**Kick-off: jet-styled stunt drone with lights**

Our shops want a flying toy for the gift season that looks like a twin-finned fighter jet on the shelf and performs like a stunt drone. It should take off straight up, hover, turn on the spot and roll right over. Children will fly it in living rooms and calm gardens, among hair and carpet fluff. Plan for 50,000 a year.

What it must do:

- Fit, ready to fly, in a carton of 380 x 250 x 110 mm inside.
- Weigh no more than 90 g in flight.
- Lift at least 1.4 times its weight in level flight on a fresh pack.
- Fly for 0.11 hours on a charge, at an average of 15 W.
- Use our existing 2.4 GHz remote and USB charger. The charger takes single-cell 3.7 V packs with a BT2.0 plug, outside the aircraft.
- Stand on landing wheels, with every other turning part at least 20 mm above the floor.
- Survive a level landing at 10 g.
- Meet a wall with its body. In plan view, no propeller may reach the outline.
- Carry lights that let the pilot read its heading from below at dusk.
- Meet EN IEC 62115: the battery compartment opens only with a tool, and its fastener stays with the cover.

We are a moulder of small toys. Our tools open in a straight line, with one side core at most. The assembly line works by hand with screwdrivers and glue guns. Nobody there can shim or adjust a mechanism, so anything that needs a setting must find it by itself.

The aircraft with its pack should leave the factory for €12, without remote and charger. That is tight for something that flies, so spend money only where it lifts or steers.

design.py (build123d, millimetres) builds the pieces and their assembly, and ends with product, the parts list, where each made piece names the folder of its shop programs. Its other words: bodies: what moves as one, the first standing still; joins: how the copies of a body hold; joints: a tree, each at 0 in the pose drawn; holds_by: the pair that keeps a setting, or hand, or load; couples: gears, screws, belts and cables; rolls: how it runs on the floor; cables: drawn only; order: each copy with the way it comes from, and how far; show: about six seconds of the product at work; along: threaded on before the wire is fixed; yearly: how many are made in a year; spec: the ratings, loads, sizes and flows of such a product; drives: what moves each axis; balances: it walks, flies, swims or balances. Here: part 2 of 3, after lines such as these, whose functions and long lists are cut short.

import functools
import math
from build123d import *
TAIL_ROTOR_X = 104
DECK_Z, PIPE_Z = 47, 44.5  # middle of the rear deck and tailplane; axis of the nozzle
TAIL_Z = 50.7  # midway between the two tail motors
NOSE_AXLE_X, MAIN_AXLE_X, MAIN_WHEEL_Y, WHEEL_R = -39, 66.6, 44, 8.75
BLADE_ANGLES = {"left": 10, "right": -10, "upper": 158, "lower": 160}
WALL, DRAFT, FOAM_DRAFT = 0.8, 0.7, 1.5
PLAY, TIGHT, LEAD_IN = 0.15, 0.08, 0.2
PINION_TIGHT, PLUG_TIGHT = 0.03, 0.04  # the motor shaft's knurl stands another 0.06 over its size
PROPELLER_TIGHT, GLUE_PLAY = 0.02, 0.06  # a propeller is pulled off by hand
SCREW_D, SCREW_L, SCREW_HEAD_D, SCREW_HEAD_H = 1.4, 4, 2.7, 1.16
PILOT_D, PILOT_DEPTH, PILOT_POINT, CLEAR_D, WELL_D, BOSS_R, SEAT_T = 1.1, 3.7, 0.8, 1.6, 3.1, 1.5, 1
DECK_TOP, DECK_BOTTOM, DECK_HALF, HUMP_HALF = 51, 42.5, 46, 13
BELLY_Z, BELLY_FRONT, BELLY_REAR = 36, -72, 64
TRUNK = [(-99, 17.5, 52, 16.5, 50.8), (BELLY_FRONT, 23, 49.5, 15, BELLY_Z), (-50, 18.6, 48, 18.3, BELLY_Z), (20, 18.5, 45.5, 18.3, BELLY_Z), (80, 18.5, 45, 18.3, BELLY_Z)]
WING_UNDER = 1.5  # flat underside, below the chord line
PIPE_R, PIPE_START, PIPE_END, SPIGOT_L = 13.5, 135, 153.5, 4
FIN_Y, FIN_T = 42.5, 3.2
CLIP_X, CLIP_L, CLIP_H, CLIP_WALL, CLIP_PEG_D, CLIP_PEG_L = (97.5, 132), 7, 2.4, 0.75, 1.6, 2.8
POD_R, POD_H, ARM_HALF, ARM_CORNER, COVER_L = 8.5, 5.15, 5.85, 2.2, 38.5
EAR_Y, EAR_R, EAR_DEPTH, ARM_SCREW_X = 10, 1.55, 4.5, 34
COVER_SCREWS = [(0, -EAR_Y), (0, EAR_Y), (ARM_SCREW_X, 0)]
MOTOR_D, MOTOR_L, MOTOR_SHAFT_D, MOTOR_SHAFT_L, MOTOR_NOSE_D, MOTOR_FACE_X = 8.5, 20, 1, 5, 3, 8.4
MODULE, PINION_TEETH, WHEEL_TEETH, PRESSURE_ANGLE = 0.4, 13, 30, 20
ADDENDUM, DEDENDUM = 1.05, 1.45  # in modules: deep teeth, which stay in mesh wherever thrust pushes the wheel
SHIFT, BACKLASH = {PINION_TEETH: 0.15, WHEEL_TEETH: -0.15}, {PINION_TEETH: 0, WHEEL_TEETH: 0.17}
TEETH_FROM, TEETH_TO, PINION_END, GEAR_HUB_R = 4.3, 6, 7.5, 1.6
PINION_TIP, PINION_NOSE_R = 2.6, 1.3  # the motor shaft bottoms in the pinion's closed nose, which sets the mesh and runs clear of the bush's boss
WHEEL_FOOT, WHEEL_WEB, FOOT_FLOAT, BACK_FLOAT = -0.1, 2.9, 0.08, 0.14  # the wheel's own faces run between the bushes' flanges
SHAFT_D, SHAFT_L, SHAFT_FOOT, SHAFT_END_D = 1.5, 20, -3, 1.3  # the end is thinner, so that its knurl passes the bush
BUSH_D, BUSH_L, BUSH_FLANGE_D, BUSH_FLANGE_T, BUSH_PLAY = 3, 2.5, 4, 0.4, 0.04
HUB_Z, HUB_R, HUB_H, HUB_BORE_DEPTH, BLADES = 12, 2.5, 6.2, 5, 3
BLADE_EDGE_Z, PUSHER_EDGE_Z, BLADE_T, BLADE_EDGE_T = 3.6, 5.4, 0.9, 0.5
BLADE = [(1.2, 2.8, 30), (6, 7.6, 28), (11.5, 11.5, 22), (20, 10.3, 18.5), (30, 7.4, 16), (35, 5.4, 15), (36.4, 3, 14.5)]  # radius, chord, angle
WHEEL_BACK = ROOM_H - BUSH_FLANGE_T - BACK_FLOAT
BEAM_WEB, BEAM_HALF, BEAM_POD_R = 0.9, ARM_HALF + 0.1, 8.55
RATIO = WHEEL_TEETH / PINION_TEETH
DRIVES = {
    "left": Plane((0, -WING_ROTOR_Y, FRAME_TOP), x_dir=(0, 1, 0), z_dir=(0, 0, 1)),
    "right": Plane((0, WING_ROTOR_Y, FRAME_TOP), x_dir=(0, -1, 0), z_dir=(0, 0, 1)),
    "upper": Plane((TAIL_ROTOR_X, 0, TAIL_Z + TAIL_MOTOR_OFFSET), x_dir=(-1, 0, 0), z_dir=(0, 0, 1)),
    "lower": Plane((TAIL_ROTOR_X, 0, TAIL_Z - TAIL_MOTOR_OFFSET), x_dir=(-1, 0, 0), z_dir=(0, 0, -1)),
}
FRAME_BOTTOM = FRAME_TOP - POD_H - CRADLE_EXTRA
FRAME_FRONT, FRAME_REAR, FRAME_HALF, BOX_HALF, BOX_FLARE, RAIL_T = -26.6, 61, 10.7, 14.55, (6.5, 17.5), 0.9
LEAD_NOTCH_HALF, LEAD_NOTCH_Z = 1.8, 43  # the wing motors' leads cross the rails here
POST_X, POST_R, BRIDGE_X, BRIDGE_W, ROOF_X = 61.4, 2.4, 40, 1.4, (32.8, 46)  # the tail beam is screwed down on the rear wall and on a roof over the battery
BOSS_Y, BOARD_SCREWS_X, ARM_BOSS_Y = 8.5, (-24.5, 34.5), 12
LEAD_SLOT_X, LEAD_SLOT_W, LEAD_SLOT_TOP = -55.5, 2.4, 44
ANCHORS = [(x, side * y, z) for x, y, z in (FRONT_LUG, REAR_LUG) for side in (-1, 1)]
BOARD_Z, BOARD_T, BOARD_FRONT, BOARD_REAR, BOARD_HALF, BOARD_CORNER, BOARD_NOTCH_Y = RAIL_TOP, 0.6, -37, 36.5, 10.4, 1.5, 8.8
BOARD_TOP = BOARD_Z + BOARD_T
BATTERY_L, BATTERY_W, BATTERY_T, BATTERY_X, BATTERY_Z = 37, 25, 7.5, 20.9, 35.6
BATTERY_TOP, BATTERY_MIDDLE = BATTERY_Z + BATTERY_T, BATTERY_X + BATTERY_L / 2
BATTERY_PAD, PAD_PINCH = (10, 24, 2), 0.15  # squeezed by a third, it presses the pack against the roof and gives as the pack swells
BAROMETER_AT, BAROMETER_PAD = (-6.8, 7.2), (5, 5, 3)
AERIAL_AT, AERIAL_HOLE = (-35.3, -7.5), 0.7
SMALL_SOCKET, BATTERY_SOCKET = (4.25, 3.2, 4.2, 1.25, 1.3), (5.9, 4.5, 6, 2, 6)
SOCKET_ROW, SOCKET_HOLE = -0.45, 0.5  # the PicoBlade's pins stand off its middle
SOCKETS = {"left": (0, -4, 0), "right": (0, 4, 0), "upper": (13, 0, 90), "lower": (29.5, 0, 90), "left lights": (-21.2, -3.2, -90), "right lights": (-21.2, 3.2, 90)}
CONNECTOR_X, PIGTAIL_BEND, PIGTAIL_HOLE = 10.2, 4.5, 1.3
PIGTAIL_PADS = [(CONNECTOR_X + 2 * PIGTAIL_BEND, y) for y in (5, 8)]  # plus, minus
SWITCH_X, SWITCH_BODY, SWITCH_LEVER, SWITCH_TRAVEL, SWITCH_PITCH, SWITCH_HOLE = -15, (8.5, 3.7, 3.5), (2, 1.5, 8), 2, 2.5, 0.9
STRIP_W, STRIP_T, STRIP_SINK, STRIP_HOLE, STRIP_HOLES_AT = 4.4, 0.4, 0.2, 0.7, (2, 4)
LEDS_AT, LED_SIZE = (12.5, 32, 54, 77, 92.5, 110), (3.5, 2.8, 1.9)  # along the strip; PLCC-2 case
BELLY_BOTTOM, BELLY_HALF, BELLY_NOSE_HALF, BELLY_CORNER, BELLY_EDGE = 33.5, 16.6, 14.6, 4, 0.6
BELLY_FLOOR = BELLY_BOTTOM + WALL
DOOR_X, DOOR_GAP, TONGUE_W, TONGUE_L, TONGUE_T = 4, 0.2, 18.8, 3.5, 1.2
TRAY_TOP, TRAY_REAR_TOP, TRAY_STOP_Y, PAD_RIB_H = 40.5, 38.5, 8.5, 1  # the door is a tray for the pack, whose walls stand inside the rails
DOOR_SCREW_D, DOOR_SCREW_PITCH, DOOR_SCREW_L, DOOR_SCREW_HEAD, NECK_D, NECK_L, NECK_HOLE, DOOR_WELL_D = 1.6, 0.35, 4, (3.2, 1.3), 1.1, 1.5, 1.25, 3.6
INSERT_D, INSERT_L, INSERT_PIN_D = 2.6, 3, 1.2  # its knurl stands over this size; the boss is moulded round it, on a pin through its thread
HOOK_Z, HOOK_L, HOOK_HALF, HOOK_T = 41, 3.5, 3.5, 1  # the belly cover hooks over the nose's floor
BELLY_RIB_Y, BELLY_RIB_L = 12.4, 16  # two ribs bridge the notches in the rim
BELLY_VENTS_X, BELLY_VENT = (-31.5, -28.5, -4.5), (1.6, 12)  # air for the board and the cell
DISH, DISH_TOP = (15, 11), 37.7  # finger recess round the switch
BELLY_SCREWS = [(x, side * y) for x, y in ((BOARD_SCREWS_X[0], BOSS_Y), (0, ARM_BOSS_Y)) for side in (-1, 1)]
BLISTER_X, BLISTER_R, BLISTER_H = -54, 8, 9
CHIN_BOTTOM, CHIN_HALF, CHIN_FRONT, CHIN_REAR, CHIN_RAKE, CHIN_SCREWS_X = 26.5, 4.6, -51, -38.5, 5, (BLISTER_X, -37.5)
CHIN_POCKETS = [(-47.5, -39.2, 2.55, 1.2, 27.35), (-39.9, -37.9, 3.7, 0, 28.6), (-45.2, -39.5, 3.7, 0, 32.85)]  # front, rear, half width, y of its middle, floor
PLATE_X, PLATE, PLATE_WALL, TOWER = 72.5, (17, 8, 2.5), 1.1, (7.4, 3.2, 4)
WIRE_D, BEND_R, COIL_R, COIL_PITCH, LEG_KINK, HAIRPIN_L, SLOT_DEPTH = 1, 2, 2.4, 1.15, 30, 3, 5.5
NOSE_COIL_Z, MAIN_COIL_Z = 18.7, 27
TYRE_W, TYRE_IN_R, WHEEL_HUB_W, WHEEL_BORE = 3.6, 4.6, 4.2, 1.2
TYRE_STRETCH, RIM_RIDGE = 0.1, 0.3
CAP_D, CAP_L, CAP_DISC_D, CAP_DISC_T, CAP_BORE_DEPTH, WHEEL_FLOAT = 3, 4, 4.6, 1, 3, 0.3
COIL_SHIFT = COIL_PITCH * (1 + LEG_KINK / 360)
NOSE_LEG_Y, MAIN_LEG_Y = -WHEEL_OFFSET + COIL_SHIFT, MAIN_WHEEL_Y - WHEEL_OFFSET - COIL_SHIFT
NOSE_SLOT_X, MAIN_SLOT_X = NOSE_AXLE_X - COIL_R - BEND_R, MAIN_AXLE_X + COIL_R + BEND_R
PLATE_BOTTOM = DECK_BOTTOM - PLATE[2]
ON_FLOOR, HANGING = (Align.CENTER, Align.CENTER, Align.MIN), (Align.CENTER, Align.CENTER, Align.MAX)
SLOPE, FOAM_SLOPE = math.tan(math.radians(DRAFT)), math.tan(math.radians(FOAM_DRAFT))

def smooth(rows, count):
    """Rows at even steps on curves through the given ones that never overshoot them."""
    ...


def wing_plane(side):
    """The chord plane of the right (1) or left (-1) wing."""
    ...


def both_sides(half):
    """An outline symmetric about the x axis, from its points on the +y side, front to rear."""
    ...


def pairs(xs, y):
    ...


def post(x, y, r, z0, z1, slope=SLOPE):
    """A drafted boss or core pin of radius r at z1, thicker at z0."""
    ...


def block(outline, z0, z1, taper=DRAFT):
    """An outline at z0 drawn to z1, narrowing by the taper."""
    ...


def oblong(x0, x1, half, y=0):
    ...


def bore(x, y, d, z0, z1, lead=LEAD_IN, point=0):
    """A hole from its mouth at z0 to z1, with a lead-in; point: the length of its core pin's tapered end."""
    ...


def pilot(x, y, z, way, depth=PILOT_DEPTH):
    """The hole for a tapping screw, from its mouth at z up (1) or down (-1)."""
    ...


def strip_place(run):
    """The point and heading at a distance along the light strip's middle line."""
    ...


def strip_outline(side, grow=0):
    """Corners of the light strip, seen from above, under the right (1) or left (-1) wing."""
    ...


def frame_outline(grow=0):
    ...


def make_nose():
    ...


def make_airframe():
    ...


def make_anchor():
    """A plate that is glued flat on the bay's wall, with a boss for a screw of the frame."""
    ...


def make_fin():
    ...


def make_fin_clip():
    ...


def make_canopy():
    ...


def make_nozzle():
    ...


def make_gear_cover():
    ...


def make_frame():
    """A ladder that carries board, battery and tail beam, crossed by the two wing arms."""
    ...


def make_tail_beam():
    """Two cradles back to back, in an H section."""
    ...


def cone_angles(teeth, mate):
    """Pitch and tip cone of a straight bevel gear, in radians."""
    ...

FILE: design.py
def tooth_gap(teeth, mate):
    """The gap on the +x side of a bevel gear whose apex is the origin: an involute on the back cone, drawn toward the apex."""
    cone, angle = cone_angles(teeth, mate)[0], math.radians(PRESSURE_ANGLE)
    pitch = MODULE * teeth / 2 / math.cos(cone)
    base, involute = pitch * math.cos(angle), lambda a: math.tan(a) - a
    width = MODULE * (math.pi / 2 - 2 * SHIFT[teeth] * math.tan(angle)) + BACKLASH[teeth]
    spread = lambda r: width / 2 / pitch - involute(angle) + involute(math.acos(min(base / r, 1)))
    floor, tip = pitch - MODULE * (DEDENDUM - SHIFT[teeth]), pitch + MODULE * (ADDENDUM + SHIFT[teeth]) + 0.05
    start = max(base, floor + 0.1)
    middle, out = Vector(teeth, 0, mate) * (MODULE / 2), Vector(math.cos(cone), 0, -math.sin(cone))
    faces = []
    for size in (0.6, 1.15):
        point = lambda r, side: (middle + out * (r * math.cos(spread(r)) - pitch) + Vector(0, side * r * math.sin(spread(r)), 0)) * size
        flanks = [Edge.make_three_point_arc(*[point(r, side) for r in (start, pitch, tip)]) for side in (1, -1)]
        root = Wire.make_polygon([point(start, 1), point(floor, 1), point(floor, -1), point(start, -1)], close=False)
        mouth = Wire.make_polygon([point(tip, 1), point(tip + 0.3, 0), point(tip, -1)], close=False)
        faces.append(Wire([*flanks, *root.edges(), *mouth.edges()]))
    return Solid.make_loft(faces, ruled=True)


@functools.cache
def make_pinion():
    tip = math.tan(cone_angles(PINION_TEETH, WHEEL_TEETH)[1])
    with BuildPart() as pinion:
        with BuildSketch(Plane.XZ):
            Polygon((0, PINION_TIP), (PINION_NOSE_R - 0.7, PINION_TIP), (PINION_NOSE_R, PINION_TIP + 0.7), (PINION_NOSE_R + 0.05, TEETH_FROM), (TEETH_FROM * tip, TEETH_FROM),
                    (TEETH_TO * tip, TEETH_TO), (GEAR_HUB_R, TEETH_TO), (GEAR_HUB_R - 0.05, PINION_END), (0, PINION_END), align=None)
        revolve(axis=Axis.Z)
        add(bore(0, 0, MOTOR_SHAFT_D - PINION_TIGHT, PINION_END, MOTOR_FACE_X - MOTOR_SHAFT_L), mode=Mode.SUBTRACT)
        gap = tooth_gap(PINION_TEETH, WHEEL_TEETH)
        with PolarLocations(0, PINION_TEETH):
            add(gap, mode=Mode.SUBTRACT)
    return pinion.part


@functools.cache
def make_bevel_wheel():
    tip, bore_r = math.tan(cone_angles(WHEEL_TEETH, PINION_TEETH)[1]), (SHAFT_D - TIGHT) / 2
    with BuildPart() as wheel:
        with BuildSketch(Plane.XZ):
            Polygon((bore_r, WHEEL_FOOT + LEAD_IN), (bore_r + LEAD_IN, WHEEL_FOOT), (GEAR_HUB_R, WHEEL_FOOT), (GEAR_HUB_R + 0.1, WHEEL_WEB), (TEETH_FROM - 0.3, WHEEL_WEB),
                    (TEETH_FROM, TEETH_FROM / tip), (TEETH_TO, TEETH_TO / tip), (TEETH_TO + 0.05, WHEEL_BACK), (bore_r, WHEEL_BACK), align=None)
        revolve(axis=Axis.Z)
        gap = tooth_gap(WHEEL_TEETH, PINION_TEETH)
        with PolarLocations(0, WHEEL_TEETH):
            add(gap, mode=Mode.SUBTRACT)
    return wheel.part


def shaft_profile():
    """Radius and height of the rotor shaft's corners."""
    r, end, step = SHAFT_D / 2, SHAFT_END_D / 2, HUB_Z - SHAFT_FOOT
    return [(0, 0), (r - LEAD_IN, 0), (r, LEAD_IN), (r, step - 0.5), (end, step - 0.2), (end, SHAFT_L - LEAD_IN), (end - LEAD_IN, SHAFT_L), (0, SHAFT_L)]


def make_rotor_shaft():
    """Knurled under the bevel wheel and under the propeller."""
    with BuildPart() as shaft:
        with BuildSketch(Plane.XZ):
            Polygon(*shaft_profile(), align=None)
        revolve(axis=Axis.Z)
    return shaft.part


def blade_lines(hand, edge_z):
    """Radius, leading point and trailing point (y, z) of each blade section; hand 1 turns anticlockwise seen from above."""
    lines = []
    for r, chord, angle in smooth(BLADE, 14):
        wide, drop = chord * math.cos(math.radians(angle)), chord * math.sin(math.radians(angle))
        lines.append((r, (hand * wide / 2, edge_z), (-hand * wide / 2, edge_z - drop)))
    return lines


def blade_section(r, lead, trail):
    a, b, edge = Vector(r, *lead), Vector(r, *trail), Vector(0, 0, BLADE_EDGE_T / 2)
    back = Vector(0, 0, BLADE_T - BLADE_EDGE_T) + edge + a * 0.6 + b * 0.4
    return Face(Wire([Edge.make_three_point_arc(a + edge, back, b + edge), *Wire.make_polygon([b + edge, b - edge, a - edge, a + edge], close=False).edges()]))


def propeller(hand, pusher=False):
    with BuildPart() as prop:
        with BuildSketch(Plane.XZ):
            Polygon((0, 0), (HUB_R - 0.08, 0), (HUB_R, HUB_H / 2), (HUB_R - 0.08, HUB_H), (0, HUB_H), align=None)
        revolve(axis=Axis.Z)
        blade = loft([blade_section(*line) for line in blade_lines(hand, PUSHER_EDGE_Z if pusher else BLADE_EDGE_Z)], mode=Mode.PRIVATE)
        with PolarLocations(0, BLADES):
            add(blade)
        add(bore(0, 0, SHAFT_END_D - PROPELLER_TIGHT, *((HUB_H, HUB_H - HUB_BORE_DEPTH) if pusher else (0, HUB_BORE_DEPTH))), mode=Mode.SUBTRACT)
    return prop.part


def make_propeller_a():
    return propeller(1)


def make_propeller_b():
    return propeller(-1)


def make_pusher_propeller():
    return propeller(-1, pusher=True)


# ---------------------------------------------------------------- belly
def belly_tray(x0, x1):
    """The length x0 to x1 of the shallow tray that closes the bay."""
    with BuildPart() as tray:
        for inset, mode in ((0, Mode.ADD), (WALL, Mode.SUBTRACT)):
            with BuildSketch(Plane.XY.offset(BELLY_BOTTOM + inset)) as plan:
                Polygon(*both_sides([(BELLY_FRONT + inset, BELLY_NOSE_HALF - inset), (TRUNK[2][0], BELLY_HALF - inset), (BELLY_REAR - inset, BELLY_HALF - inset)]), align=None)
                fillet(plan.vertices(), BELLY_CORNER - inset)
            extrude(amount=BELLY_Z - BELLY_BOTTOM - inset, mode=mode)
            if not inset:
                fillet(tray.edges().group_by(Axis.Z)[0], BELLY_EDGE)
        with Locations(((x0 + x1) / 2, 0, BELLY_Z)):
            Box(x1 - x0, 3 * BELLY_HALF, 10, mode=Mode.INTERSECT)
    return tray.part


def screw_well(x, y, well, hole):
    """The well for a screw's head and the hole for its shank, in a boss that reaches up to the frame."""
    return [post(x, y, well / 2, BELLY_BOTTOM, FRAME_BOTTOM - SEAT_T), Pos(x, y, BELLY_BOTTOM) * Solid.make_cylinder(hole / 2, FRAME_BOTTOM - BELLY_BOTTOM)]


def dish(grow):
    with BuildPart() as recess:
        with BuildSketch(Plane.XY.offset(DISH_TOP + grow)):
            with Locations((SWITCH_X, 0)):
                RectangleRounded(DISH[0] - 2 + 2 * grow, DISH[1] - 2 + 2 * grow, 2 + grow)
        extrude(amount=BELLY_BOTTOM - DISH_TOP - grow, taper=-12)
    return recess.part


def hook():
    """It stands on the belly cover's front rim and leans forward by its draft."""
    top, lean = HOOK_Z + HOOK_T, 2 * (HOOK_Z - BELLY_Z) * SLOPE
    with BuildPart() as claw:
        with BuildSketch(Plane.XZ):
            Polygon((BELLY_FRONT, BELLY_FLOOR), (BELLY_FRONT + HOOK_T + lean, BELLY_FLOOR), (BELLY_FRONT + HOOK_T - lean, top), (BELLY_FRONT - HOOK_L, top),
                    (BELLY_FRONT - HOOK_L, HOOK_Z + 0.3), (BELLY_FRONT - HOOK_L + 1, HOOK_Z), (BELLY_FRONT - lean, HOOK_Z), (BELLY_FRONT, BELLY_Z), align=None)
        extrude(amount=HOOK_HALF, both=True)
        add(block(oblong(BELLY_FRONT - 2 * HOOK_L, BELLY_FRONT + HOOK_L, HOOK_HALF), BELLY_FLOOR, top), mode=Mode.INTERSECT)
    return claw.part


def make_belly_cover():
    with BuildPart() as cover:
        add([belly_tray(BELLY_FRONT, DOOR_X), dish(WALL + 0.05), hook()])
        add([post(x, y, WELL_D / 2 + WALL, BELLY_BOTTOM + 0.1, FRAME_BOTTOM) for x, y in BELLY_SCREWS])
        add(block(oblong(NOSE_SLOT_X - WALL / 2, NOSE_SLOT_X + WALL / 2, BELLY_HALF - WALL / 2), BELLY_FLOOR, BELLY_Z))  # a rib over the nose leg
        add([block(oblong(LEAD_SLOT_X - BELLY_RIB_L / 2, LEAD_SLOT_X + BELLY_RIB_L / 2, WALL / 2 + 0.05, side * BELLY_RIB_Y), BELLY_FLOOR, BELLY_Z) for side in (-1, 1)])
        add([dish(0), *[cut for x, y in BELLY_SCREWS for cut in screw_well(x, y, WELL_D, CLEAR_D)]], mode=Mode.SUBTRACT)
        with Locations((SWITCH_X, 0, DISH_TOP)):
            Box(SWITCH_LEVER[0] + SWITCH_TRAVEL + 1, SWITCH_LEVER[1] + 1, 4, mode=Mode.SUBTRACT)
        with Locations(*[(x, y, BELLY_FLOOR) for x, y in pairs([LEAD_SLOT_X], BELLY_HALF)]):  # notches in the rim, under the light leads
            Box(LEAD_SLOT_W, 4, 5, align=ON_FLOOR, mode=Mode.SUBTRACT)
        with BuildSketch(Plane.XY.offset(BELLY_BOTTOM)):
            with Locations(*[(x, 0) for x in BELLY_VENTS_X]):
                SlotOverall(*BELLY_VENT[::-1], rotation=90)
        extrude(amount=WALL, mode=Mode.SUBTRACT)
        with Locations(*[(x, 0, BELLY_BOTTOM) for x in CHIN_SCREWS_X]):
            Hole(CLEAR_D / 2, WALL + 0.1)
    return cover.part


def door_walls():
    """The tray's walls follow the rails. They fall toward the tongue, and at the rear so far that the door can swing down."""
    front, rear, wall = DOOR_X + DOOR_GAP, BATTERY_X + BATTERY_L + PLAY, WALL + 0.08
    inside = RAIL_T + PLAY - 0.05
    with BuildPart() as walls:
        add(block(frame_outline(-inside), BELLY_FLOOR, TRAY_TOP))
        add(block(oblong(front, rear + wall, BOX_HALF), BELLY_FLOOR, TRAY_TOP), mode=Mode.INTERSECT)
        room = block(frame_outline(-inside - wall), BELLY_FLOOR, TRAY_TOP, -DRAFT) & block(oblong(front - 1, rear, BOX_HALF), BELLY_FLOOR, TRAY_TOP, -DRAFT)
        add(room, mode=Mode.SUBTRACT)
        stop = BATTERY_X - PLAY
        add([block(oblong(stop - wall, stop, (BATTERY_W / 2 + 0.5 - TRAY_STOP_Y) / 2, side * (BATTERY_W / 2 + 0.5 + TRAY_STOP_Y) / 2), BELLY_FLOOR, TRAY_TOP) for side in (-1, 1)])
        with BuildSketch(Plane.XZ):
            tongue_top, arm = BELLY_FLOOR + 0.05 + TONGUE_T, ARM_HALF + 2 * PLAY
            Polygon((front - 1, tongue_top), (front, tongue_top), (arm, FRAME_BOTTOM + 0.3), (stop - 3, TRAY_TOP), (front - 1, TRAY_TOP), align=None)
            Polygon((rear - 8, TRAY_TOP), (rear, TRAY_REAR_TOP), (rear + 2, TRAY_REAR_TOP), (rear + 2, TRAY_TOP), align=None)
        extrude(amount=BOX_HALF, both=True, mode=Mode.SUBTRACT)
    return walls.part


def make_battery_door():
    front, boss_r = DOOR_X + DOOR_GAP, DOOR_WELL_D / 2 + WALL
    with BuildPart() as door:
        add([belly_tray(front, BELLY_REAR), door_walls()])
        with BuildSketch(Plane.XY.offset(BELLY_FLOOR)):  # the screw's boss runs into the rear wall
            with Locations((POST_X, 0)):
                Circle(boss_r - 0.05)
                Rectangle(POST_X - BATTERY_X - BATTERY_L - WALL, 2 * (boss_r - 0.05), align=(Align.MAX, Align.CENTER))
        extrude(amount=FRAME_BOTTOM - BELLY_FLOOR)
        add(screw_well(POST_X, 0, DOOR_WELL_D, NECK_HOLE), mode=Mode.SUBTRACT)
        with BuildSketch(Plane.XY.offset(BELLY_FLOOR)):  # a fence from wall to wall stiffens the floor and pinches the pad
            with Locations((BATTERY_MIDDLE, 0)):
                Rectangle(BATTERY_PAD[0] + 2 * (WALL - PAD_PINCH), BATTERY_W + 1)
                RectangleRounded(BATTERY_PAD[0] - 2 * PAD_PINCH, BATTERY_PAD[1] - 2 * PAD_PINCH, 1, mode=Mode.SUBTRACT)
        extrude(amount=PAD_RIB_H)
        with BuildSketch(Plane.XZ):  # the tongue lies over the belly cover's floor, between its rear screws
            tip, under = DOOR_X - TONGUE_L, BELLY_FLOOR + 0.05
            Polygon((tip, under + 0.3), (tip + 1, under), (front, under), (front, BELLY_FLOOR), (front + 2.5, BELLY_FLOOR), (front + 1, under + TONGUE_T), (tip, under + TONGUE_T), align=None)
        extrude(amount=TONGUE_W / 2, both=True)
    return door.part


def leg_slot(x, y, z):
    """The slot that grips a leg's hairpin, from its mouth at z upward."""
    long, half = BEND_R + (WIRE_D - TIGHT) / 2, (WIRE_D - TIGHT) / 2
    return [block(oblong(x - long, x + long, half, y), z, z + SLOT_DEPTH, 0), block(oblong(x - long - LEAD_IN, x + long + LEAD_IN, half + LEAD_IN, y), z, z + LEAD_IN, 45)]


def blister(inset):
    with BuildPart() as bulb:
        with BuildSketch(Plane.XZ):
            Ellipse(BLISTER_R - inset, BLISTER_H + 0.5 - inset)
            with Locations((0, -0.5)):
                Rectangle(BLISTER_R + 1, BLISTER_H + 1, align=(Align.MIN, Align.MAX), mode=Mode.INTERSECT)
        revolve(axis=Axis.Z)
    return Pos(BLISTER_X, 0, BELLY_BOTTOM + 0.5) * bulb.part


def make_chin_pod():
    """The blister under the nose, with the nose leg's socket behind it."""
    with BuildPart() as chin:
        add(blister(0))
        loft([Face(Wire.make_polygon([(x, y, z) for x, y in oblong(CHIN_FRONT - lean, CHIN_REAR + rake, CHIN_HALF + lean)]))
              for z, rake, lean in ((CHIN_BOTTOM, 0, 0), (BELLY_BOTTOM, CHIN_RAKE, 0.3))])
        add(blister(WALL + 0.05), mode=Mode.SUBTRACT)
        rear_boss = post(CHIN_SCREWS_X[1], 0, BOSS_R, CHIN_BOTTOM, BELLY_BOTTOM)
        add([block(oblong(*plan), BELLY_BOTTOM, floor) - rear_boss for *plan, floor in CHIN_POCKETS], mode=Mode.SUBTRACT)
        add(post(BLISTER_X, 0, BOSS_R, BELLY_BOTTOM - BLISTER_H + 0.5, BELLY_BOTTOM))
        add([pilot(x, 0, BELLY_BOTTOM, -1) for x in CHIN_SCREWS_X], mode=Mode.SUBTRACT)
        add(leg_slot(NOSE_SLOT_X, NOSE_LEG_Y, CHIN_BOTTOM), mode=Mode.SUBTRACT)
    return chin.part


def make_leg_plate():
    x = MAIN_SLOT_X - PLATE_X
    with BuildPart() as plate:
        with BuildSketch():
            RectangleRounded(*PLATE[:2], 1.5)
        extrude(amount=PLATE[2], taper=-1)
        add(block(oblong(PLATE_WALL - PLATE[0] / 2, PLATE[0] / 2 - PLATE_WALL, PLATE[1] / 2 - PLATE_WALL), PLATE[2], PLATE_WALL), mode=Mode.SUBTRACT)
        add(block(oblong(x - TOWER[0] / 2, x + TOWER[0] / 2, TOWER[1] / 2), PLATE_WALL, PLATE[2] + TOWER[2]))
        add(leg_slot(x, 0, 0), mode=Mode.SUBTRACT)
    return plate.part


# ---------------------------------------------------------------- legs and wheels
AXLE_L = WHEEL_HUB_W + WHEEL_FLOAT + CAP_BORE_DEPTH
LEG_SLANT = (COIL_R - (COIL_R + BEND_R) * (1 - math.cos(math.radians(LEG_KINK)))) / math.sin(math.radians(LEG_KINK))


def leg_path(socket_z, coil_z, wind, axle):
    """Hairpin, strut, one spring coil, kink and axle. The strut stands on the z axis, the coil lies to -x; wind and axle: the way along y that each goes."""
    top, kink, y = socket_z + SLOT_DEPTH - WIRE_D / 2 - BEND_R, math.radians(LEG_KINK), wind * COIL_SHIFT
    down, slant = Vector(0, 0, -1), Vector(-math.sin(kink), 0, -math.cos(kink))
    turns = [(2 * math.pi + kink) * k / 13 for k in range(14)]
    with BuildLine() as path:
        Line((2 * BEND_R, 0, top - HAIRPIN_L), (2 * BEND_R, 0, top))
        ThreePointArc((2 * BEND_R, 0, top), (BEND_R, 0, top + BEND_R), (0, 0, top))
        Line((0, 0, top), (0, 0, coil_z))
        coil = Spline(*[(COIL_R * (math.cos(t) - 1), y * t / turns[-1], coil_z - COIL_R * math.sin(t)) for t in turns], tangents=(down, slant), tangent_scalars=(1, 1))
        knee = Line(coil @ 1, coil @ 1 + slant * LEG_SLANT)
        back = TangentArc(knee @ 1, (-COIL_R, y, (knee @ 1).Z - BEND_R * math.sin(kink)), tangent=slant)
        shin = Line(back @ 1, (-COIL_R, y, WHEEL_R + BEND_R))
        ankle = TangentArc(shin @ 1, (-COIL_R, y + axle * BEND_R, WHEEL_R), tangent=down)
        Line(ankle @ 1, ankle @ 1 + Vector(0, axle * AXLE_L, 0))
    return path.wire()


LEGS = {"nose": (CHIN_BOTTOM, NOSE_COIL_Z, 1, -1), "left": (PLATE_BOTTOM, MAIN_COIL_Z, -1, -1), "right": (PLATE_BOTTOM, MAIN_COIL_Z, 1, 1)}


def leg(name):
    with BuildPart() as wire:
        for stretch in leg_path(*LEGS[name]).edges():
            with BuildSketch(Plane(stretch @ 0, z_dir=stretch % 0)):
                Circle(WIRE_D / 2)
            sweep(path=stretch)
    return wire.part


def make_nose_leg():
    return leg("nose")


def make_left_leg():
    return leg("left")


def make_right_leg():
    return leg("right")


def make_wheel():
    """A ridge round the rim bites into the tyre."""
    with BuildPart() as wheel:
        with BuildSketch(Plane.XZ):
            face, rim = TYRE_W / 2 - 0.1, TYRE_IN_R - WALL
            Polygon(*both_sides([(WHEEL_BORE / 2, WHEEL_HUB_W / 2), (CAP_D / 2 - 0.05, WHEEL_HUB_W / 2), (CAP_D / 2, WALL / 2), (rim - 0.05, WALL / 2), (rim, face),
                                 (TYRE_IN_R - 0.05, face), (TYRE_IN_R, 0.5), (TYRE_IN_R + RIM_RIDGE, 0.1)]), align=None)
        revolve(axis=Axis.Z)
    return wheel.part


def make_tyre():
    with BuildPart() as tyre:
        with BuildSketch(Plane.XZ) as section:
            Polygon(*oblong(TYRE_IN_R - TYRE_STRETCH, WHEEL_R, TYRE_W / 2), align=None)
            fillet(section.vertices().group_by(Axis.X)[-1], 1.5)
            fillet(section.vertices().group_by(Axis.X)[0], 0.4)
        revolve(axis=Axis.Z)
    return tyre.part


def make_hub_cap():
    with BuildPart() as cap:
        add(post(0, 0, CAP_D / 2, 0, CAP_L))
        fillet(cap.edges().group_by(Axis.Z)[-1], 0.6)
        add(post(0, 0, CAP_DISC_D / 2, 0, CAP_DISC_T))
        add(bore(0, 0, WIRE_D + GLUE_PLAY, 0, CAP_BORE_DEPTH), mode=Mode.SUBTRACT)
    return cap.part


# ---------------------------------------------------------------- boards and pads
def on_board(x, y, turn=0):
    return Location((x, y, BOARD_TOP), (0, 0, turn))


def socket_pins(name):
    """Where a socket's pins pass through the flight board: pin 1, which is plus, then pin 2."""
    return [tuple((on_board(*SOCKETS[name]) * Pos(side * SMALL_SOCKET[3] / 2, SOCKET_ROW, 0)).position)[:2] for side in (-1, 1)]


SWITCH_PINS = [(SWITCH_X + k * SWITCH_PITCH, 0) for k in (-1, 0, 1)]


def make_flight_board():
    with BuildPart() as board:
        with BuildSketch():
            with Locations(((BOARD_FRONT + BOARD_REAR) / 2, 0)):
                RectangleRounded(BOARD_REAR - BOARD_FRONT, 2 * BOARD_HALF, BOARD_CORNER)
            with Locations(*pairs([0], BOARD_HALF)):  # notches for the wing motors' leads
                RectangleRounded(2 * LEAD_NOTCH_HALF, 2 * (BOARD_HALF - BOARD_NOTCH_Y), 1, mode=Mode.SUBTRACT)
        extrude(amount=BOARD_T)
        for d, places in ((CLEAR_D, pairs(BOARD_SCREWS_X, BOSS_Y)), (SWITCH_HOLE, SWITCH_PINS), (AERIAL_HOLE, [AERIAL_AT]),
                          (PIGTAIL_HOLE, PIGTAIL_PADS), (SOCKET_HOLE, [pin for name in SOCKETS for pin in socket_pins(name)])):
            with Locations(*places):
                Hole(d / 2)
    return board.part


def light_strip(side):
    """It hangs face down, so its own y runs against the aircraft's."""
    with BuildPart() as strip:
        with BuildSketch():
            Polygon(*strip_outline(-side), align=None)
        extrude(amount=STRIP_T)
        with Locations(*[(x, -side * y) for x, y, _ in map(strip_place, STRIP_HOLES_AT)]):
            Hole(STRIP_HOLE / 2)
    return strip.part


def make_left_light_strip():
    return light_strip(-1)


def make_right_light_strip():
    return light_strip(1)


def strip_seat(side):
    return wing_plane(side).location * Location((0, 0, STRIP_SINK - WING_UNDER), (180, 0, 0))


def foam_pad(length, width, thickness):
    with BuildPart() as pad:
        with BuildSketch():
            RectangleRounded(length, width, 1)
        extrude(amount=thickness)
    return pad.part


def make_barometer_pad():
    return foam_pad(*BAROMETER_PAD)


def make_battery_pad():
    return foam_pad(*BATTERY_PAD)


# ---------------------------------------------------------------- bought parts
def make_motor_can():
    with BuildPart() as can:
        Cylinder(MOTOR_D / 2, MOTOR_L, align=HANGING)
        fillet(can.edges().group_by(Axis.Z)[-1], 0.4)
        Cylinder(MOTOR_NOSE_D / 2, 0.5, align=ON_FLOOR)
        with Locations((0, 0, -MOTOR_L)):
            Cylinder(MOTOR_D / 2 - 0.5, 0.8, mode=Mode.SUBTRACT)  # the brush cap lies inside the rim
        with PolarLocations(MOTOR_D * 0.3, 3, 90):
            Hole(0.35, 0.6)
        with Locations((0, 0, 0.5)):
            Hole(MOTOR_SHAFT_D / 2 + 0.03, MOTOR_L - 1.5)
    return can.part


def make_motor_shaft():
    with BuildPart() as shaft:
        with Locations((0, 0, MOTOR_SHAFT_L)):
            Cylinder(MOTOR_SHAFT_D / 2, MOTOR_SHAFT_L + MOTOR_L - 3, align=HANGING)
        chamfer(shaft.edges().group_by(Axis.Z)[-1], 0.1)
    return shaft.part


def make_bush():
    """The flange's outer face lies on z = 0."""
    with BuildPart() as bush:
        Cylinder(BUSH_FLANGE_D / 2, BUSH_FLANGE_T, align=ON_FLOOR)
        Cylinder(BUSH_D / 2, BUSH_L, align=ON_FLOOR)
        chamfer(bush.edges().group_by(Axis.Z)[-1], LEAD_IN)
        Hole((SHAFT_D + BUSH_PLAY) / 2)
    return bush.part


def make_screw():
    r, head = SCREW_D / 2, SCREW_HEAD_D / 2
    with BuildPart() as screw:
        with BuildSketch(Plane.XZ):
            Polygon((0, -SCREW_L), (0.15, -SCREW_L), (r, 0.8 * SCREW_D - SCREW_L), (r, 0), (head, 0), (head, 0.67), (0.95, SCREW_HEAD_H), (0, SCREW_HEAD_H), align=None)
        revolve(axis=Axis.Z)
        with Locations((0, 0, SCREW_HEAD_H)):
            for turn in (0, 90):
                Box(1.4, 0.35, 1.2, rotation=(0, 0, turn), mode=Mode.SUBTRACT)
    return screw.part


def make_door_screw():
    """A pan head on a neck, with the thread beyond it."""
    r, neck, head, high = DOOR_SCREW_D / 2, NECK_D / 2, DOOR_SCREW_HEAD[0] / 2, DOOR_SCREW_HEAD[1]
    with BuildPart() as screw:
        with BuildSketch(Plane.XZ):
            Polygon((0, -DOOR_SCREW_L), (r - LEAD_IN, -DOOR_SCREW_L), (r, LEAD_IN - DOOR_SCREW_L), (r, -NECK_L), (neck, -NECK_L), (neck, 0), (head, 0), (head, 0.6), (1, high), (0, high), align=None)
        revolve(axis=Axis.Z)
        with Locations((0, 0, high)):
            for turn in (0, 90):
                Box(1.6, 0.4, 1.4, rotation=(0, 0, turn), mode=Mode.SUBTRACT)
    return screw.part


def make_insert():
    with BuildPart() as insert:
        Cylinder(INSERT_D / 2, INSERT_L, align=HANGING)
        Hole(DOOR_SCREW_D / 2)
    return insert.part

def make_battery():
    """A pouch cell; its protection board lies under tape at the front, where the leads leave."""
    with BuildPart() as pack:
        with Locations((4, 0, 0)):
            Box(BATTERY_L - 4, BATTERY_W, BATTERY_T, align=(Align.MIN, Align.CENTER, Align.MIN))
        fillet(pack.edges().filter_by(Axis.X), 1.2)
        with Locations((0, 0, 0.6)):
            Box(4, BATTERY_W - 1.5, BATTERY_T - 1.2, align=(Align.MIN, Align.CENTER, Align.MIN))
    return pack.part


def plug_nose(length, width):
    """The keyed outline that a plug and its socket share."""
    with BuildSketch() as nose:
        Rectangle(length - 1, width - 1)
        with Locations((0, 0.5 - width / 2)):
            Rectangle(0.8, 0.5)
    return nose.sketch


def socket(length, width, height, pitch, proud):
    with BuildPart() as housing:
        Box(length, width, height, align=ON_FLOOR)
        extrude(Pos(0, 0, 1.2) * plug_nose(length, width), height, mode=Mode.SUBTRACT)
    return housing.part


def plug(length, width, height, pitch, proud):
    with BuildPart() as housing:
        extrude(Pos(0, 0, 1.2) * plug_nose(length + PLUG_TIGHT, width), height - 1.2)
        with Locations((0, 0, height)):
            Box(length, width - 0.6, proud, align=ON_FLOOR)
    return housing.part


def make_socket():
    with BuildPart() as header:
        add(socket(*SMALL_SOCKET))
        with Locations(*[(side * SMALL_SOCKET[3] / 2, SOCKET_ROW, 0) for side in (-1, 1)]):
            Cylinder(SOCKET_HOLE / 2 - 0.06, 2, align=HANGING)
    return header.part


def make_plug():
    return plug(*SMALL_SOCKET)


def make_battery_socket():
    return socket(*BATTERY_SOCKET)


def make_battery_plug():
    return plug(*BATTERY_SOCKET)


def make_switch_body():
    with BuildPart() as body:
        Box(*SWITCH_BODY, align=ON_FLOOR)
        with Locations((0, 0, SWITCH_BODY[2])):
            Box(SWITCH_LEVER[0] + SWITCH_TRAVEL, SWITCH_LEVER[1] + 0.2, 2, mode=Mode.SUBTRACT)
        with GridLocations(SWITCH_PITCH, 1, 3, 1):
            Box(0.6, 0.4, 2, align=HANGING)
    return body.part


def make_switch_lever():
    with BuildPart() as lever:
        with Locations((-SWITCH_TRAVEL / 2, 0, SWITCH_BODY[2] - 0.95)):
            Box(*SWITCH_LEVER[:2], SWITCH_LEVER[2] + 0.95, align=ON_FLOOR)
    return lever.part


def make_led():
    with BuildPart() as led:
        Box(*LED_SIZE[:2], LED_SIZE[2] - 0.5, align=ON_FLOOR)
        Cylinder(1.2, LED_SIZE[2], align=ON_FLOOR)
        fillet(led.edges().group_by(Axis.Z)[-1], 0.4)
    return led.part


# ---------------------------------------------------------------- assembly
def on_drives(place=Location()):
    return [plane.location * place for plane in DRIVES.values()]


def propeller_place(name):
    plane = DRIVES[name]
    return Location(plane.origin + plane.z_dir * (HUB_Z if plane.z_dir.Z > 0 else HUB_Z + HUB_H), (0, 0, BLADE_ANGLES[name]))


AXLES = {"nose wheel": (NOSE_AXLE_X, 0, 1), "left wheel": (MAIN_AXLE_X, -MAIN_WHEEL_Y, -1), "right wheel": (MAIN_AXLE_X, MAIN_WHEEL_Y, 1)}  # x, y, the way the axle points
SWITCH_PLACE = Location((SWITCH_X, 0, BOARD_Z), (180, 0, 0))
CONNECTOR = Plane((CONNECTOR_X, -BATTERY_SOCKET[2], BELLY_FLOOR + BATTERY_SOCKET[0] / 2), x_dir=(0, 0, 1), z_dir=(0, 1, 0))  # on edge, plus uppermost

if __name__ == "__main__":
    fin, clip, anchor, plate, wheel, tyre, cap = make_fin(), make_fin_clip(), make_anchor(), make_leg_plate(), make_wheel(), make_tyre(), make_hub_cap()
    can, motor_shaft, shaft, bush, screw = make_motor_can(), make_motor_shaft(), make_rotor_shaft(), make_bush(), make_screw()
    propeller_a, small_socket, small_plug, led = make_propeller_a(), make_socket(), make_plug(), make_led()
    motor_place = Location((MOTOR_FACE_X, 0, 0), (0, -90, 0))
    axles = [Location((x, y, WHEEL_R), (-90 * way, 0, 0)) for x, y, way in AXLES.values()]
    assembly = Compound(children=[
        Location() * make_frame(),  # Frame-1
        Location() * make_airframe(),  # Airframe-1
        Location() * make_nose(),  # Nose-1
        *[Location((x, y, z), (0, 0, 0 if y > 0 else 180)) * anchor for x, y, z in ANCHORS],  # Anchor
        *[Location((x, y, z - SEAT_T), (180, 0, 0)) * screw for x, y, z in ANCHORS],  # Frame screw
        Location((POST_X, 0, FRAME_BOTTOM), (180, 0, 0)) * make_insert(),  # Insert-1
        Location() * make_canopy(),  # Canopy-1
        Location((PIPE_END, 0, PIPE_Z), (0, 90, 0)) * make_nozzle(),  # Nozzle-1
        *[Pos(0, y, DECK_TOP) * fin for y in (-FIN_Y, FIN_Y)],  # Fin
        *[Pos(x, y, DECK_TOP) * clip for x, y in pairs(CLIP_X, FIN_Y)],  # Fin clip
        Location((TAIL_ROTOR_X, 0, TAIL_Z), (0, 0, 180)) * make_tail_beam(),  # Tail beam-1
        *[place * make_gear_cover() for place in on_drives()],  # Gear cover
        on_drives(motor_place)[0] * can,  # Left motor can-1
        on_drives(motor_place)[0] * motor_shaft,  # Left motor shaft-1
        *[place * can for place in on_drives(motor_place)[1:]],  # Motor can
        *[place * motor_shaft for place in on_drives(motor_place)[1:]],  # Motor shaft
        *[place * make_pinion() for place in on_drives(Rot(0, 90, 0))],  # Pinion
        *[place * make_bevel_wheel() for place in on_drives()],  # Bevel wheel
        *[place * shaft for place in on_drives(Pos(0, 0, SHAFT_FOOT))],  # Rotor shaft
        *[place * bush for place in on_drives(Location((0, 0, WHEEL_FOOT - FOOT_FLOAT), (180, 0, 0))) + on_drives(Pos(0, 0, WHEEL_BACK + BACK_FLOAT))],  # Bush
        propeller_place("left") * make_propeller_b(),  # Propeller B-1
        *[propeller_place(name) * propeller_a for name in ("right", "upper")],  # Propeller A
        propeller_place("lower") * make_pusher_propeller(),  # Pusher propeller-1
        *[place * Pos(x, y, SEAT_T) * screw for place in on_drives() for x, y in COVER_SCREWS],  # Cover screw
        *[Pos(x, 0, TAIL_Z + BEAM_WEB / 2) * screw for x in (BRIDGE_X, POST_X)],  # Beam screw
        Pos(0, 0, BOARD_Z) * make_flight_board(),  # Flight board-1
        *[on_board(x, y) * screw for x, y in pairs(BOARD_SCREWS_X, BOSS_Y)],  # Board screw
        on_board(*BAROMETER_AT) * make_barometer_pad(),  # Barometer pad-1
        *[on_board(*place) * small_socket for place in SOCKETS.values()],  # Socket
        *[on_board(*place) * small_plug for place in SOCKETS.values()],  # Plug
        CONNECTOR.location * make_battery_socket(),  # Battery socket-1
        CONNECTOR.location * make_battery_plug(),  # Battery plug-1
        SWITCH_PLACE * make_switch_body(),  # Switch body-1
        SWITCH_PLACE * make_switch_lever(),  # Switch lever-1
        Pos(BATTERY_X, 0, BATTERY_Z) * make_battery(),  # Battery-1
        strip_seat(-1) * make_left_light_strip(),  # Left light strip-1
        strip_seat(1) * make_right_light_strip(),  # Right light strip-1
        *[strip_seat(side) * Location((x, -side * y, STRIP_T), (0, 0, -side * turn)) * led for side in (-1, 1) for x, y, turn in map(strip_place, LEDS_AT)],  # LED
        Location() * make_belly_cover(),  # Belly cover-1
        Location() * make_chin_pod(),  # Chin pod-1
        *[Pos(x, 0, BELLY_FLOOR) * screw for x in CHIN_SCREWS_X],  # Chin screw
        Location() * make_battery_door(),  # Battery door-1
        Pos(BATTERY_MIDDLE, 0, BELLY_FLOOR) * make_battery_pad(),  # Battery pad-1
        *[Location((x, y, FRAME_BOTTOM - SEAT_T), (180, 0, 0)) * screw for x, y in BELLY_SCREWS],  # Belly screw
        Location((POST_X, 0, FRAME_BOTTOM - SEAT_T), (180, 0, 0)) * make_door_screw(),  # Door screw-1
        *[Pos(x, y, PLATE_BOTTOM) * plate for x, y in pairs([PLATE_X], MAIN_LEG_Y)],  # Leg plate
        Location((NOSE_AXLE_X - COIL_R, NOSE_LEG_Y, 0), (0, 0, 180)) * make_nose_leg(),  # Nose leg-1
        Pos(MAIN_AXLE_X + COIL_R, -MAIN_LEG_Y, 0) * make_left_leg(),  # Left leg-1
        Pos(MAIN_AXLE_X + COIL_R, MAIN_LEG_Y, 0) * make_right_leg(),  # Right leg-1
        *[place * wheel for place in axles],  # Wheel
        *[place * tyre for place in axles],  # Tyre
        *[place * Pos(0, 0, WHEEL_HUB_W / 2 + WHEEL_FLOAT) * cap for place in axles],  # Hub cap
    ])


# ---------------------------------------------------------------- product
GOLD, GOLD_PLASTIC, DARK, BLACK = "#d9c43c paint", "#d9c43c plastic", "#3c3c40 plastic", "black plastic"
UP, DOWN, FORWARD, AFT = [0, 0, 1], [0, 0, -1], [-1, 0, 0], [1, 0, 0]
# The motors are timed for one sense, as seen on the shaft. Only the left rotor needs a clockwise one
MOTOR_CW, MOTOR_CCW = (f"coreless motor 8.5 x 20, {sense} leads, knurled shaft 1, 3.7 V, 46000 rpm, 2.2 A" for sense in ("CW, red and blue", "CCW, white and black"))
MOTORS = {"left": ["Left motor can-1", "Left motor shaft-1"], **{name: [f"Motor can-{k}", f"Motor shaft-{k}"] for k, name in enumerate(("right", "upper", "lower"), 1)}}
SWITCH = "slide switch SPDT, 8.5 x 3.7, 2 mm travel, lever 8"
PROPELLERS = {"left": "Propeller B-1", "right": "Propeller A-1", "upper": "Propeller A-2", "lower": "Pusher propeller-1"}
SENSE = {"left": -1, "right": 1, "upper": 1, "lower": 1}  # of the running rotor, about its drive's z
NUMBERED = [(k, name, plane) for k, (name, plane) in enumerate(DRIVES.items(), 1)]
LEG_NAMES = ["Nose leg-1", "Left leg-1", "Right leg-1"]
PLUG_Z = BOARD_TOP + SMALL_SOCKET[2] + SMALL_SOCKET[4]


def made(name, material, finish):
    return {name: {"folder": name.lower().replace(" ", "_"), "material": material, "finish": finish}}


def copies(name, first, last):
    return [f"{name}-{k}" for k in range(first, last + 1)]


def put(names, way=None, travel=20):
    step = {"put": [names] if isinstance(names, str) else names}
    return step if way is None else {**step, "from": list(way), "travel": travel}


def swung_in(name, pivot, angle, reach):
    """Hooked in at the front, and swung up."""
    return {"put": [name], "turn": {"at": pivot, "axis": [0, 1, 0], "angle": angle}, "path": [[reach, 0, 0], [0, 0, -20]]}


def carrier(name):
    return "Frame-1" if name in ("left", "right") else "Tail beam-1"


def drive_steps(k, name, plane):
    """Bush, motor, rotor shaft, cover and screws, all from the propeller's side."""
    way = plane.z_dir
    return [put(f"Bush-{k}", way),
            {"group": f"{name} motor", "steps": [put(MOTORS[name]), put(f"Pinion-{k}", -plane.x_dir, 8)]}, put(f"@{name} motor", way),
            {"group": f"{name} spindle", "steps": [put(f"Rotor shaft-{k}"), put(f"Bevel wheel-{k}", -way, 12)]}, put(f"@{name} spindle", way),
            {"group": f"{name} cover", "steps": [put(f"Gear cover-{k}"), put(f"Bush-{k + 4}", -way, 12)]}, put(f"@{name} cover", way, 25),
            put(copies("Cover screw", 3 * k - 2, 3 * k), way)]


def lead(d, colour, *way):
    return {"d": d, "finish": f"{colour} plastic", "through": [["airframe", list(point), list(heading)] for point, heading in way]}


def motor_leads(name, plane):
    """From the brush cap, past the screw bosses, and in a loop down into the plug on the board. The red or white lead is plus and takes pin 1."""
    leads = []
    for (x, y), way, colour in zip(socket_pins(name), (-1, 1), ("white", "black") if SENSE[name] > 0 else ("red", "blue")):
        along, aside = plane.x_dir, Vector(way, 0, 0) if carrier(name) == "Frame-1" else Vector(0, way, 0)
        at = lambda run, out, high: plane.from_local_coords((run, 0, high)) + aside * out
        path = [(at(MOTOR_FACE_X + MOTOR_L - 0.4, 1.7, 0), along), (at(ARM_SCREW_X, 2.9, -1.6), along)]
        if carrier(name) == "Frame-1":  # over the rail's notch, and up through the board's
            rise = -along.Y * (BOARD_NOTCH_Y + 0.65)
            path += [(at(COVER_L - 0.5, 2.7, -1), along + Vector(0, 0, 0.35) - aside * 0.15), ((1.1 * way, -along.Y * FRAME_HALF, LEAD_NOTCH_Z + 0.9), along + Vector(0, 0, 1) - aside * 0.4),
                     ((x, rise, BOARD_Z), UP), ((x, rise, PLUG_Z), UP), ((x, (rise + y) / 2, PLUG_Z + abs(rise - y) / 2), along)]
        elif name == "upper":  # along the beam, and past the lower motor's plug
            path += [(at(TAIL_ROTOR_X - post_x, 2.9, -1.6), along) for post_x in (POST_X, BRIDGE_X)]
            path += [((SOCKETS["lower"][0], 2.9 * way, PLUG_Z + 1.2), [-1, 0, 0.15]), ((x + 3, y, PLUG_Z + 3), FORWARD)]
        else:  # under the beam, and over the bridge
            low, rise = BOARD_TOP + 0.7, x + 5.2
            path += [(at(TAIL_ROTOR_X - POST_X, 2.9, -1.6), along), ((BRIDGE_X, 2.6 * way, low), FORWARD), ((rise, 1.3 * way, low + 3.6), [0, -0.15 * way, 1]),
                     ((rise, 1.1 * way, PLUG_Z), [0, -0.1 * way, 1]), (((rise + x) / 2, y, PLUG_Z + (rise - x) / 2), FORWARD)]
        leads.append(lead(0.8, colour, *path, ((x, y, PLUG_Z), DOWN)))
    return leads


def light_leads(side):
    """From the strip's inner end, through the slot in the foam and over the board, to the plug. The red lead is plus and takes pin 1."""
    inward, leads = [0, -side, 0], []
    for (x, y), way, run, colour in zip(socket_pins("left lights" if side < 0 else "right lights"), (-1, 1), STRIP_HOLES_AT, ("red", "black")):
        sx, sy, _ = strip_place(run)
        slot, low = LEAD_SLOT_X + 0.4 * way, LEAD_SLOT_TOP - 1.5
        leads.append(lead(0.6, colour, ((strip_seat(side) * Pos(sx, -side * sy, STRIP_T)).position, DOWN), ((slot, side * 23, low), inward), ((slot, side * 10, low), inward),
                          ((LEAD_SLOT_X + 7, y, low + 4), [1, 0, 0.6]), ((x - 3, y, PLUG_Z + 3), AFT), ((x, y, PLUG_Z), DOWN)))
    return leads


def battery_leads():
    """Each half of the connector has its leads in a half turn: the socket's rise to the board, the plug's run along the pack's front."""
    r, ends, leads = PIGTAIL_BEND, BATTERY_SOCKET[2], []
    x, back = CONNECTOR_X, CONNECTOR_X + 2 * PIGTAIL_BEND
    for way, (_, pad), colour in zip((1, -1), PIGTAIL_PADS, ("red", "black")):
        z = CONNECTOR.origin.Z + way * BATTERY_SOCKET[3] / 2
        high = BOARD_Z - r - 1 + way
        leads.append(lead(1.5, colour, ((x, -ends, z), [0, -1, 0]), ((x + r, -ends - r, (z + high) / 2), [1, 0, 0.5]), ((back, -ends, high), [0, 1, 0]),
                          ((back, pad - BOARD_Z + high, high), [0, 1, 0]), ((back, pad, BOARD_Z), UP)))
        leads.append(lead(1.5, colour, ((x, ends, z), [0, 1, 0]), ((x + r, ends + r, z), AFT), ((back, ends, z), [0, -1, 0]), ((back, 1.5 * way, z), [0, -1, 0]),
                          ((BATTERY_X, 1.5 * way - 4, max(z, BATTERY_Z + 1.6)), [1, -1, 0.6 if way < 0 else 0])))
    return leads


aerial = lead(0.6, "grey", ((*AERIAL_AT, BOARD_TOP), UP), ((AERIAL_AT[0] - 4, AERIAL_AT[1], BOARD_TOP + 4), FORWARD),
              ((AERIAL_AT[0] - 26, -13.4, BOARD_TOP + 2), [-1, -0.4, 0]))  # a quarter wave; its open end lies against the bay's wall

product = {
    "name": "LED jet stunt drone",
    "yearly": 50000,
    "pieces": {
        # The moulded foam is EPP; the gold pieces are flamed before they are painted
        **made("Airframe", "foam", GOLD), **made("Nose", "foam", GOLD), **made("Fin", "foam", GOLD), **made("Fin clip", "PA6", DARK), **made("Anchor", "ABS", DARK),
        **made("Canopy", "HIPS", BLACK), **made("Nozzle", "HIPS", DARK), **made("Frame", "PP", DARK), **made("Tail beam", "PP", DARK), **made("Gear cover", "PP", DARK),
        **made("Pinion", "acetal (POM)", "white plastic"), **made("Bevel wheel", "PA6", "white plastic"), **made("Rotor shaft", "stainless steel 304", "stainless steel"),
        **made("Propeller A", "PP", DARK), **made("Propeller B", "PP", DARK), **made("Pusher propeller", "PP", DARK),
        **made("Belly cover", "PP", GOLD_PLASTIC), **made("Battery door", "PP", GOLD_PLASTIC), **made("Chin pod", "PP", BLACK), **made("Leg plate", "ABS", GOLD_PLASTIC),
        **made("Nose leg", "stainless spring steel 301", "stainless steel"), **made("Left leg", "stainless spring steel 301", "stainless steel"),
        **made("Right leg", "stainless spring steel 301", "stainless steel"), **made("Wheel", "PP", BLACK), **made("Tyre", "foam", "black foam"), **made("Hub cap", "ABS", BLACK),
        **made("Flight board", "FR4", "green"), **made("Left light strip", "FR4", "white"), **made("Right light strip", "FR4", "white"),
        **made("Barometer pad", "foam", "black foam"), **made("Battery pad", "foam", "black foam"),
        **{f"{name} can": {"bought": motor, "material": "steel, nickel plated", "finish": "nickel", "grams": 4.85} for name, motor in (("Left motor", MOTOR_CW), ("Motor", MOTOR_CCW))},
        **{f"{name} shaft": {"bought": motor, "material": "stainless steel", "finish": "steel", "grams": 0.15} for name, motor in (("Left motor", MOTOR_CW), ("Motor", MOTOR_CCW))},
        "Bush": {"bought": "flanged sintered bush 1.5 x 3 x 2.5, flange 4 x 0.4", "material": "sintered bronze", "finish": "bronze", "grams": 0.1},
        "Battery": {"bought": "lithium polymer flight pack 752535, 3.7 V, 500 mAh, 25C, with protection board and thermistor", "material": "foil pouch, lithium polymer", "finish": "silver foil", "grams": 12},
        "Battery socket": {"bought": "in-line socket BT2.0 on a 30 mm pigtail, 2 bullet pins at 2.0 mm, 9 A, 15 A in bursts", "material": "PA6", "finish": "white plastic", "grams": 0.15},
        "Battery plug": {"bought": "battery plug BT2.0, 2 bullet contacts at 2.0 mm, 9 A, 15 A in bursts", "material": "PA6", "finish": "white plastic", "grams": 0.2},
        "Socket": {"bought": "board socket PicoBlade, 2 pins at 1.25 mm, 2.5 A on AWG 26", "material": "PA6", "finish": "white plastic", "grams": 0.06},
        "Plug": {"bought": "crimp plug PicoBlade, 2 pins at 1.25 mm, 2.5 A on AWG 26", "material": "PA6", "finish": "white plastic", "grams": 0.04},
        "Switch body": {"bought": SWITCH, "material": "zinc steel", "finish": "zinc steel", "grams": 0.24},
        "Switch lever": {"bought": SWITCH, "material": "pom", "finish": BLACK, "grams": 0.05},
        "LED": {"bought": "LED PLCC-2 3528, blue, 3 V, 20 mA", "material": "epoxy", "finish": "#35c8ff plastic", "grams": 0.03},
        **{f"{name} screw": {"bought": f"TAPPING {SCREW_D}x{SCREW_L}"} for name in ("Frame", "Cover", "Beam", "Board", "Belly", "Chin")},
        "Door screw": {"bought": "captive pan head screw M1.6 x 4, cross recess, neck 1.1 x 1.5", "material": "steel, nickel plated", "finish": "nickel", "grams": 0.11,
                       "threads": [{"male": True, "d": DOOR_SCREW_D, "pitch": DOOR_SCREW_PITCH, "from": [0, 0, -NECK_L], "to": [0, 0, -DOOR_SCREW_L]}]},
        "Insert": {"bought": f"INSERT M{DOOR_SCREW_D}x{INSERT_L}"},
    },
    "bodies": {
        "airframe": ["Frame-1", "Airframe-1"],
        **{f"{name} rotor": [f"Rotor shaft-{k}", f"Bevel wheel-{k}", PROPELLERS[name]] for k, name, _ in NUMBERED},
        **{f"{name} motor": [MOTORS[name][1], f"Pinion-{k}"] for k, name, _ in NUMBERED},
        **{name: [f"Wheel-{k}", f"Tyre-{k}"] for k, name in enumerate(AXLES, 1)},
        "switch": ["Switch lever-1"],
    },
    "joins": [
        ["Canopy-1", "Nose-1", "glue"],  # all glue on the foam is hot-melt
        *[[copy, "Airframe-1", "glue"] for copy in ["Nose-1", "Nozzle-1", "Left light strip-1", "Right light strip-1", *copies("Anchor", 1, 4), *copies("Fin", 1, 2), *copies("Fin clip", 1, 4),
                                                    *copies("Leg plate", 1, 2)]],
        *[[f"Fin clip-{k}", f"Fin-{2 - k % 2}", "glue"] for k in range(1, 5)],
        *[join for k, name, _ in NUMBERED for join in (
            [f"Bush-{k}", carrier(name), "press"], [f"Bush-{k + 4}", f"Gear cover-{k}", "press"],
            [MOTORS[name][0], carrier(name), "press"],  # the cover's screws pinch the can between half saddles
            [f"Pinion-{k}", MOTORS[name][1], "press"], [f"Bevel wheel-{k}", f"Rotor shaft-{k}", "press"], [PROPELLERS[name], f"Rotor shaft-{k}", "press"])],
        *[[copy, "Flight board-1", "solder"] for copy in [*copies("Socket", 1, 6), "Switch body-1"]],
        ["Insert-1", "Frame-1", "press"],  # the frame is moulded round it
        *[[f"Plug-{k}", f"Socket-{k}", "press"] for k in range(1, 7)], ["Battery plug-1", "Battery socket-1", "press"],
        *[[f"LED-{k}", "Left light strip-1" if k <= len(LEDS_AT) else "Right light strip-1", "solder"] for k in range(1, 2 * len(LEDS_AT) + 1)],
        ["Barometer pad-1", "Flight board-1", "glue"], ["Battery pad-1", "Battery door-1", "press"],
        *[[name, seat, "press"] for name, seat in zip(LEG_NAMES, ["Chin pod-1", "Leg plate-1", "Leg plate-2"])],
        *[[f"Tyre-{k}", f"Wheel-{k}", "press"] for k in range(1, 4)],
        *[[f"Hub cap-{k}", name, "glue"] for k, name in enumerate(LEG_NAMES, 1)],  # cyanoacrylate, which doesn't take on the wheel
    ],
    "joints": [
        *[{"name": f"{name} rotor", "type": "hinge", "on": "airframe", "moves": f"{name} rotor", "at": list(plane.origin), "axis": list(plane.z_dir)} for _, name, plane in NUMBERED],
        *[{"name": f"{name} motor", "type": "hinge", "on": "airframe", "moves": f"{name} motor", "at": list(plane.origin + plane.x_dir * MOTOR_FACE_X), "axis": list(plane.x_dir)} for _, name, plane in NUMBERED],
        *[{"name": name, "type": "hinge", "on": "airframe", "moves": name, "at": [x, y, WHEEL_R], "axis": [0, 1, 0]} for name, (x, y, _) in AXLES.items()],
        {"name": "power", "type": "slide", "on": "airframe", "moves": "switch", "at": [SWITCH_X, 0, BOARD_Z - SWITCH_BODY[2]], "axis": AFT, "range": [0, SWITCH_TRAVEL],
         "holds_by": ["Switch lever-1", "Switch body-1"]},
    ],
    "couples": [{"follows": f"{name} motor", "drive": f"{name} rotor", "ratio": -RATIO, "between": [f"Pinion-{k}", f"Bevel wheel-{k}"]} for k, name, _ in NUMBERED],
    # The motor gives 0.75 mN m an ampere over its idle 0.15 A, and the gears pass 90% of it.
    # At 3.7 V a propeller turns 14900 rpm on 3.2 mN m and 2.2 A, and lifts 43 g; the tail pair lifts 69 g.
    "drives": [{"joint": f"{name} rotor", "by": MOTORS[name], "rated": 0.0022, "peak": 0.0032, "speed": 89400} for name in DRIVES],
    "balances": True,
    "rolls": {"along": FORWARD, "wheels": [[name, f"Tyre-{k}"] for k, name in enumerate(AXLES, 1)]},
    # Rails: BAT, 3.7 V from the pack, 12.5 A at most, by the pigtail to J1. VM, 3.7 V, 9 A at most, from BAT through Q1, which the slide switch turns on and off.
    #   +3V3, 30 mA, from BAT through Q7, on the same switch, and U1, for the controller U2, the radio U3, the inertial sensor U4 and the barometer U5, all on the board.
    # Left, right, upper and lower motor: from VM, by Q2 to Q5, through J2 to J5 and a pair of 0.8 mm leads. The winding of 0.45 ohm would take 8 A at rest, so each motor
    #   has a shunt, R22 to R25: by it U2 holds the current to 2.2 A, at starting and on a full pack too, and cuts all four when one is blocked for 0.3 s.
    # Left and right lights: 80 mA each from VM, by Q6, through J6 and J7 and a pair of 0.6 mm leads. Aerial: 30 mm of wire in J8.
    "cables": [*battery_leads(), *[cable for _, name, plane in NUMBERED for cable in motor_leads(name, plane)], *light_leads(-1), *light_leads(1), aerial],
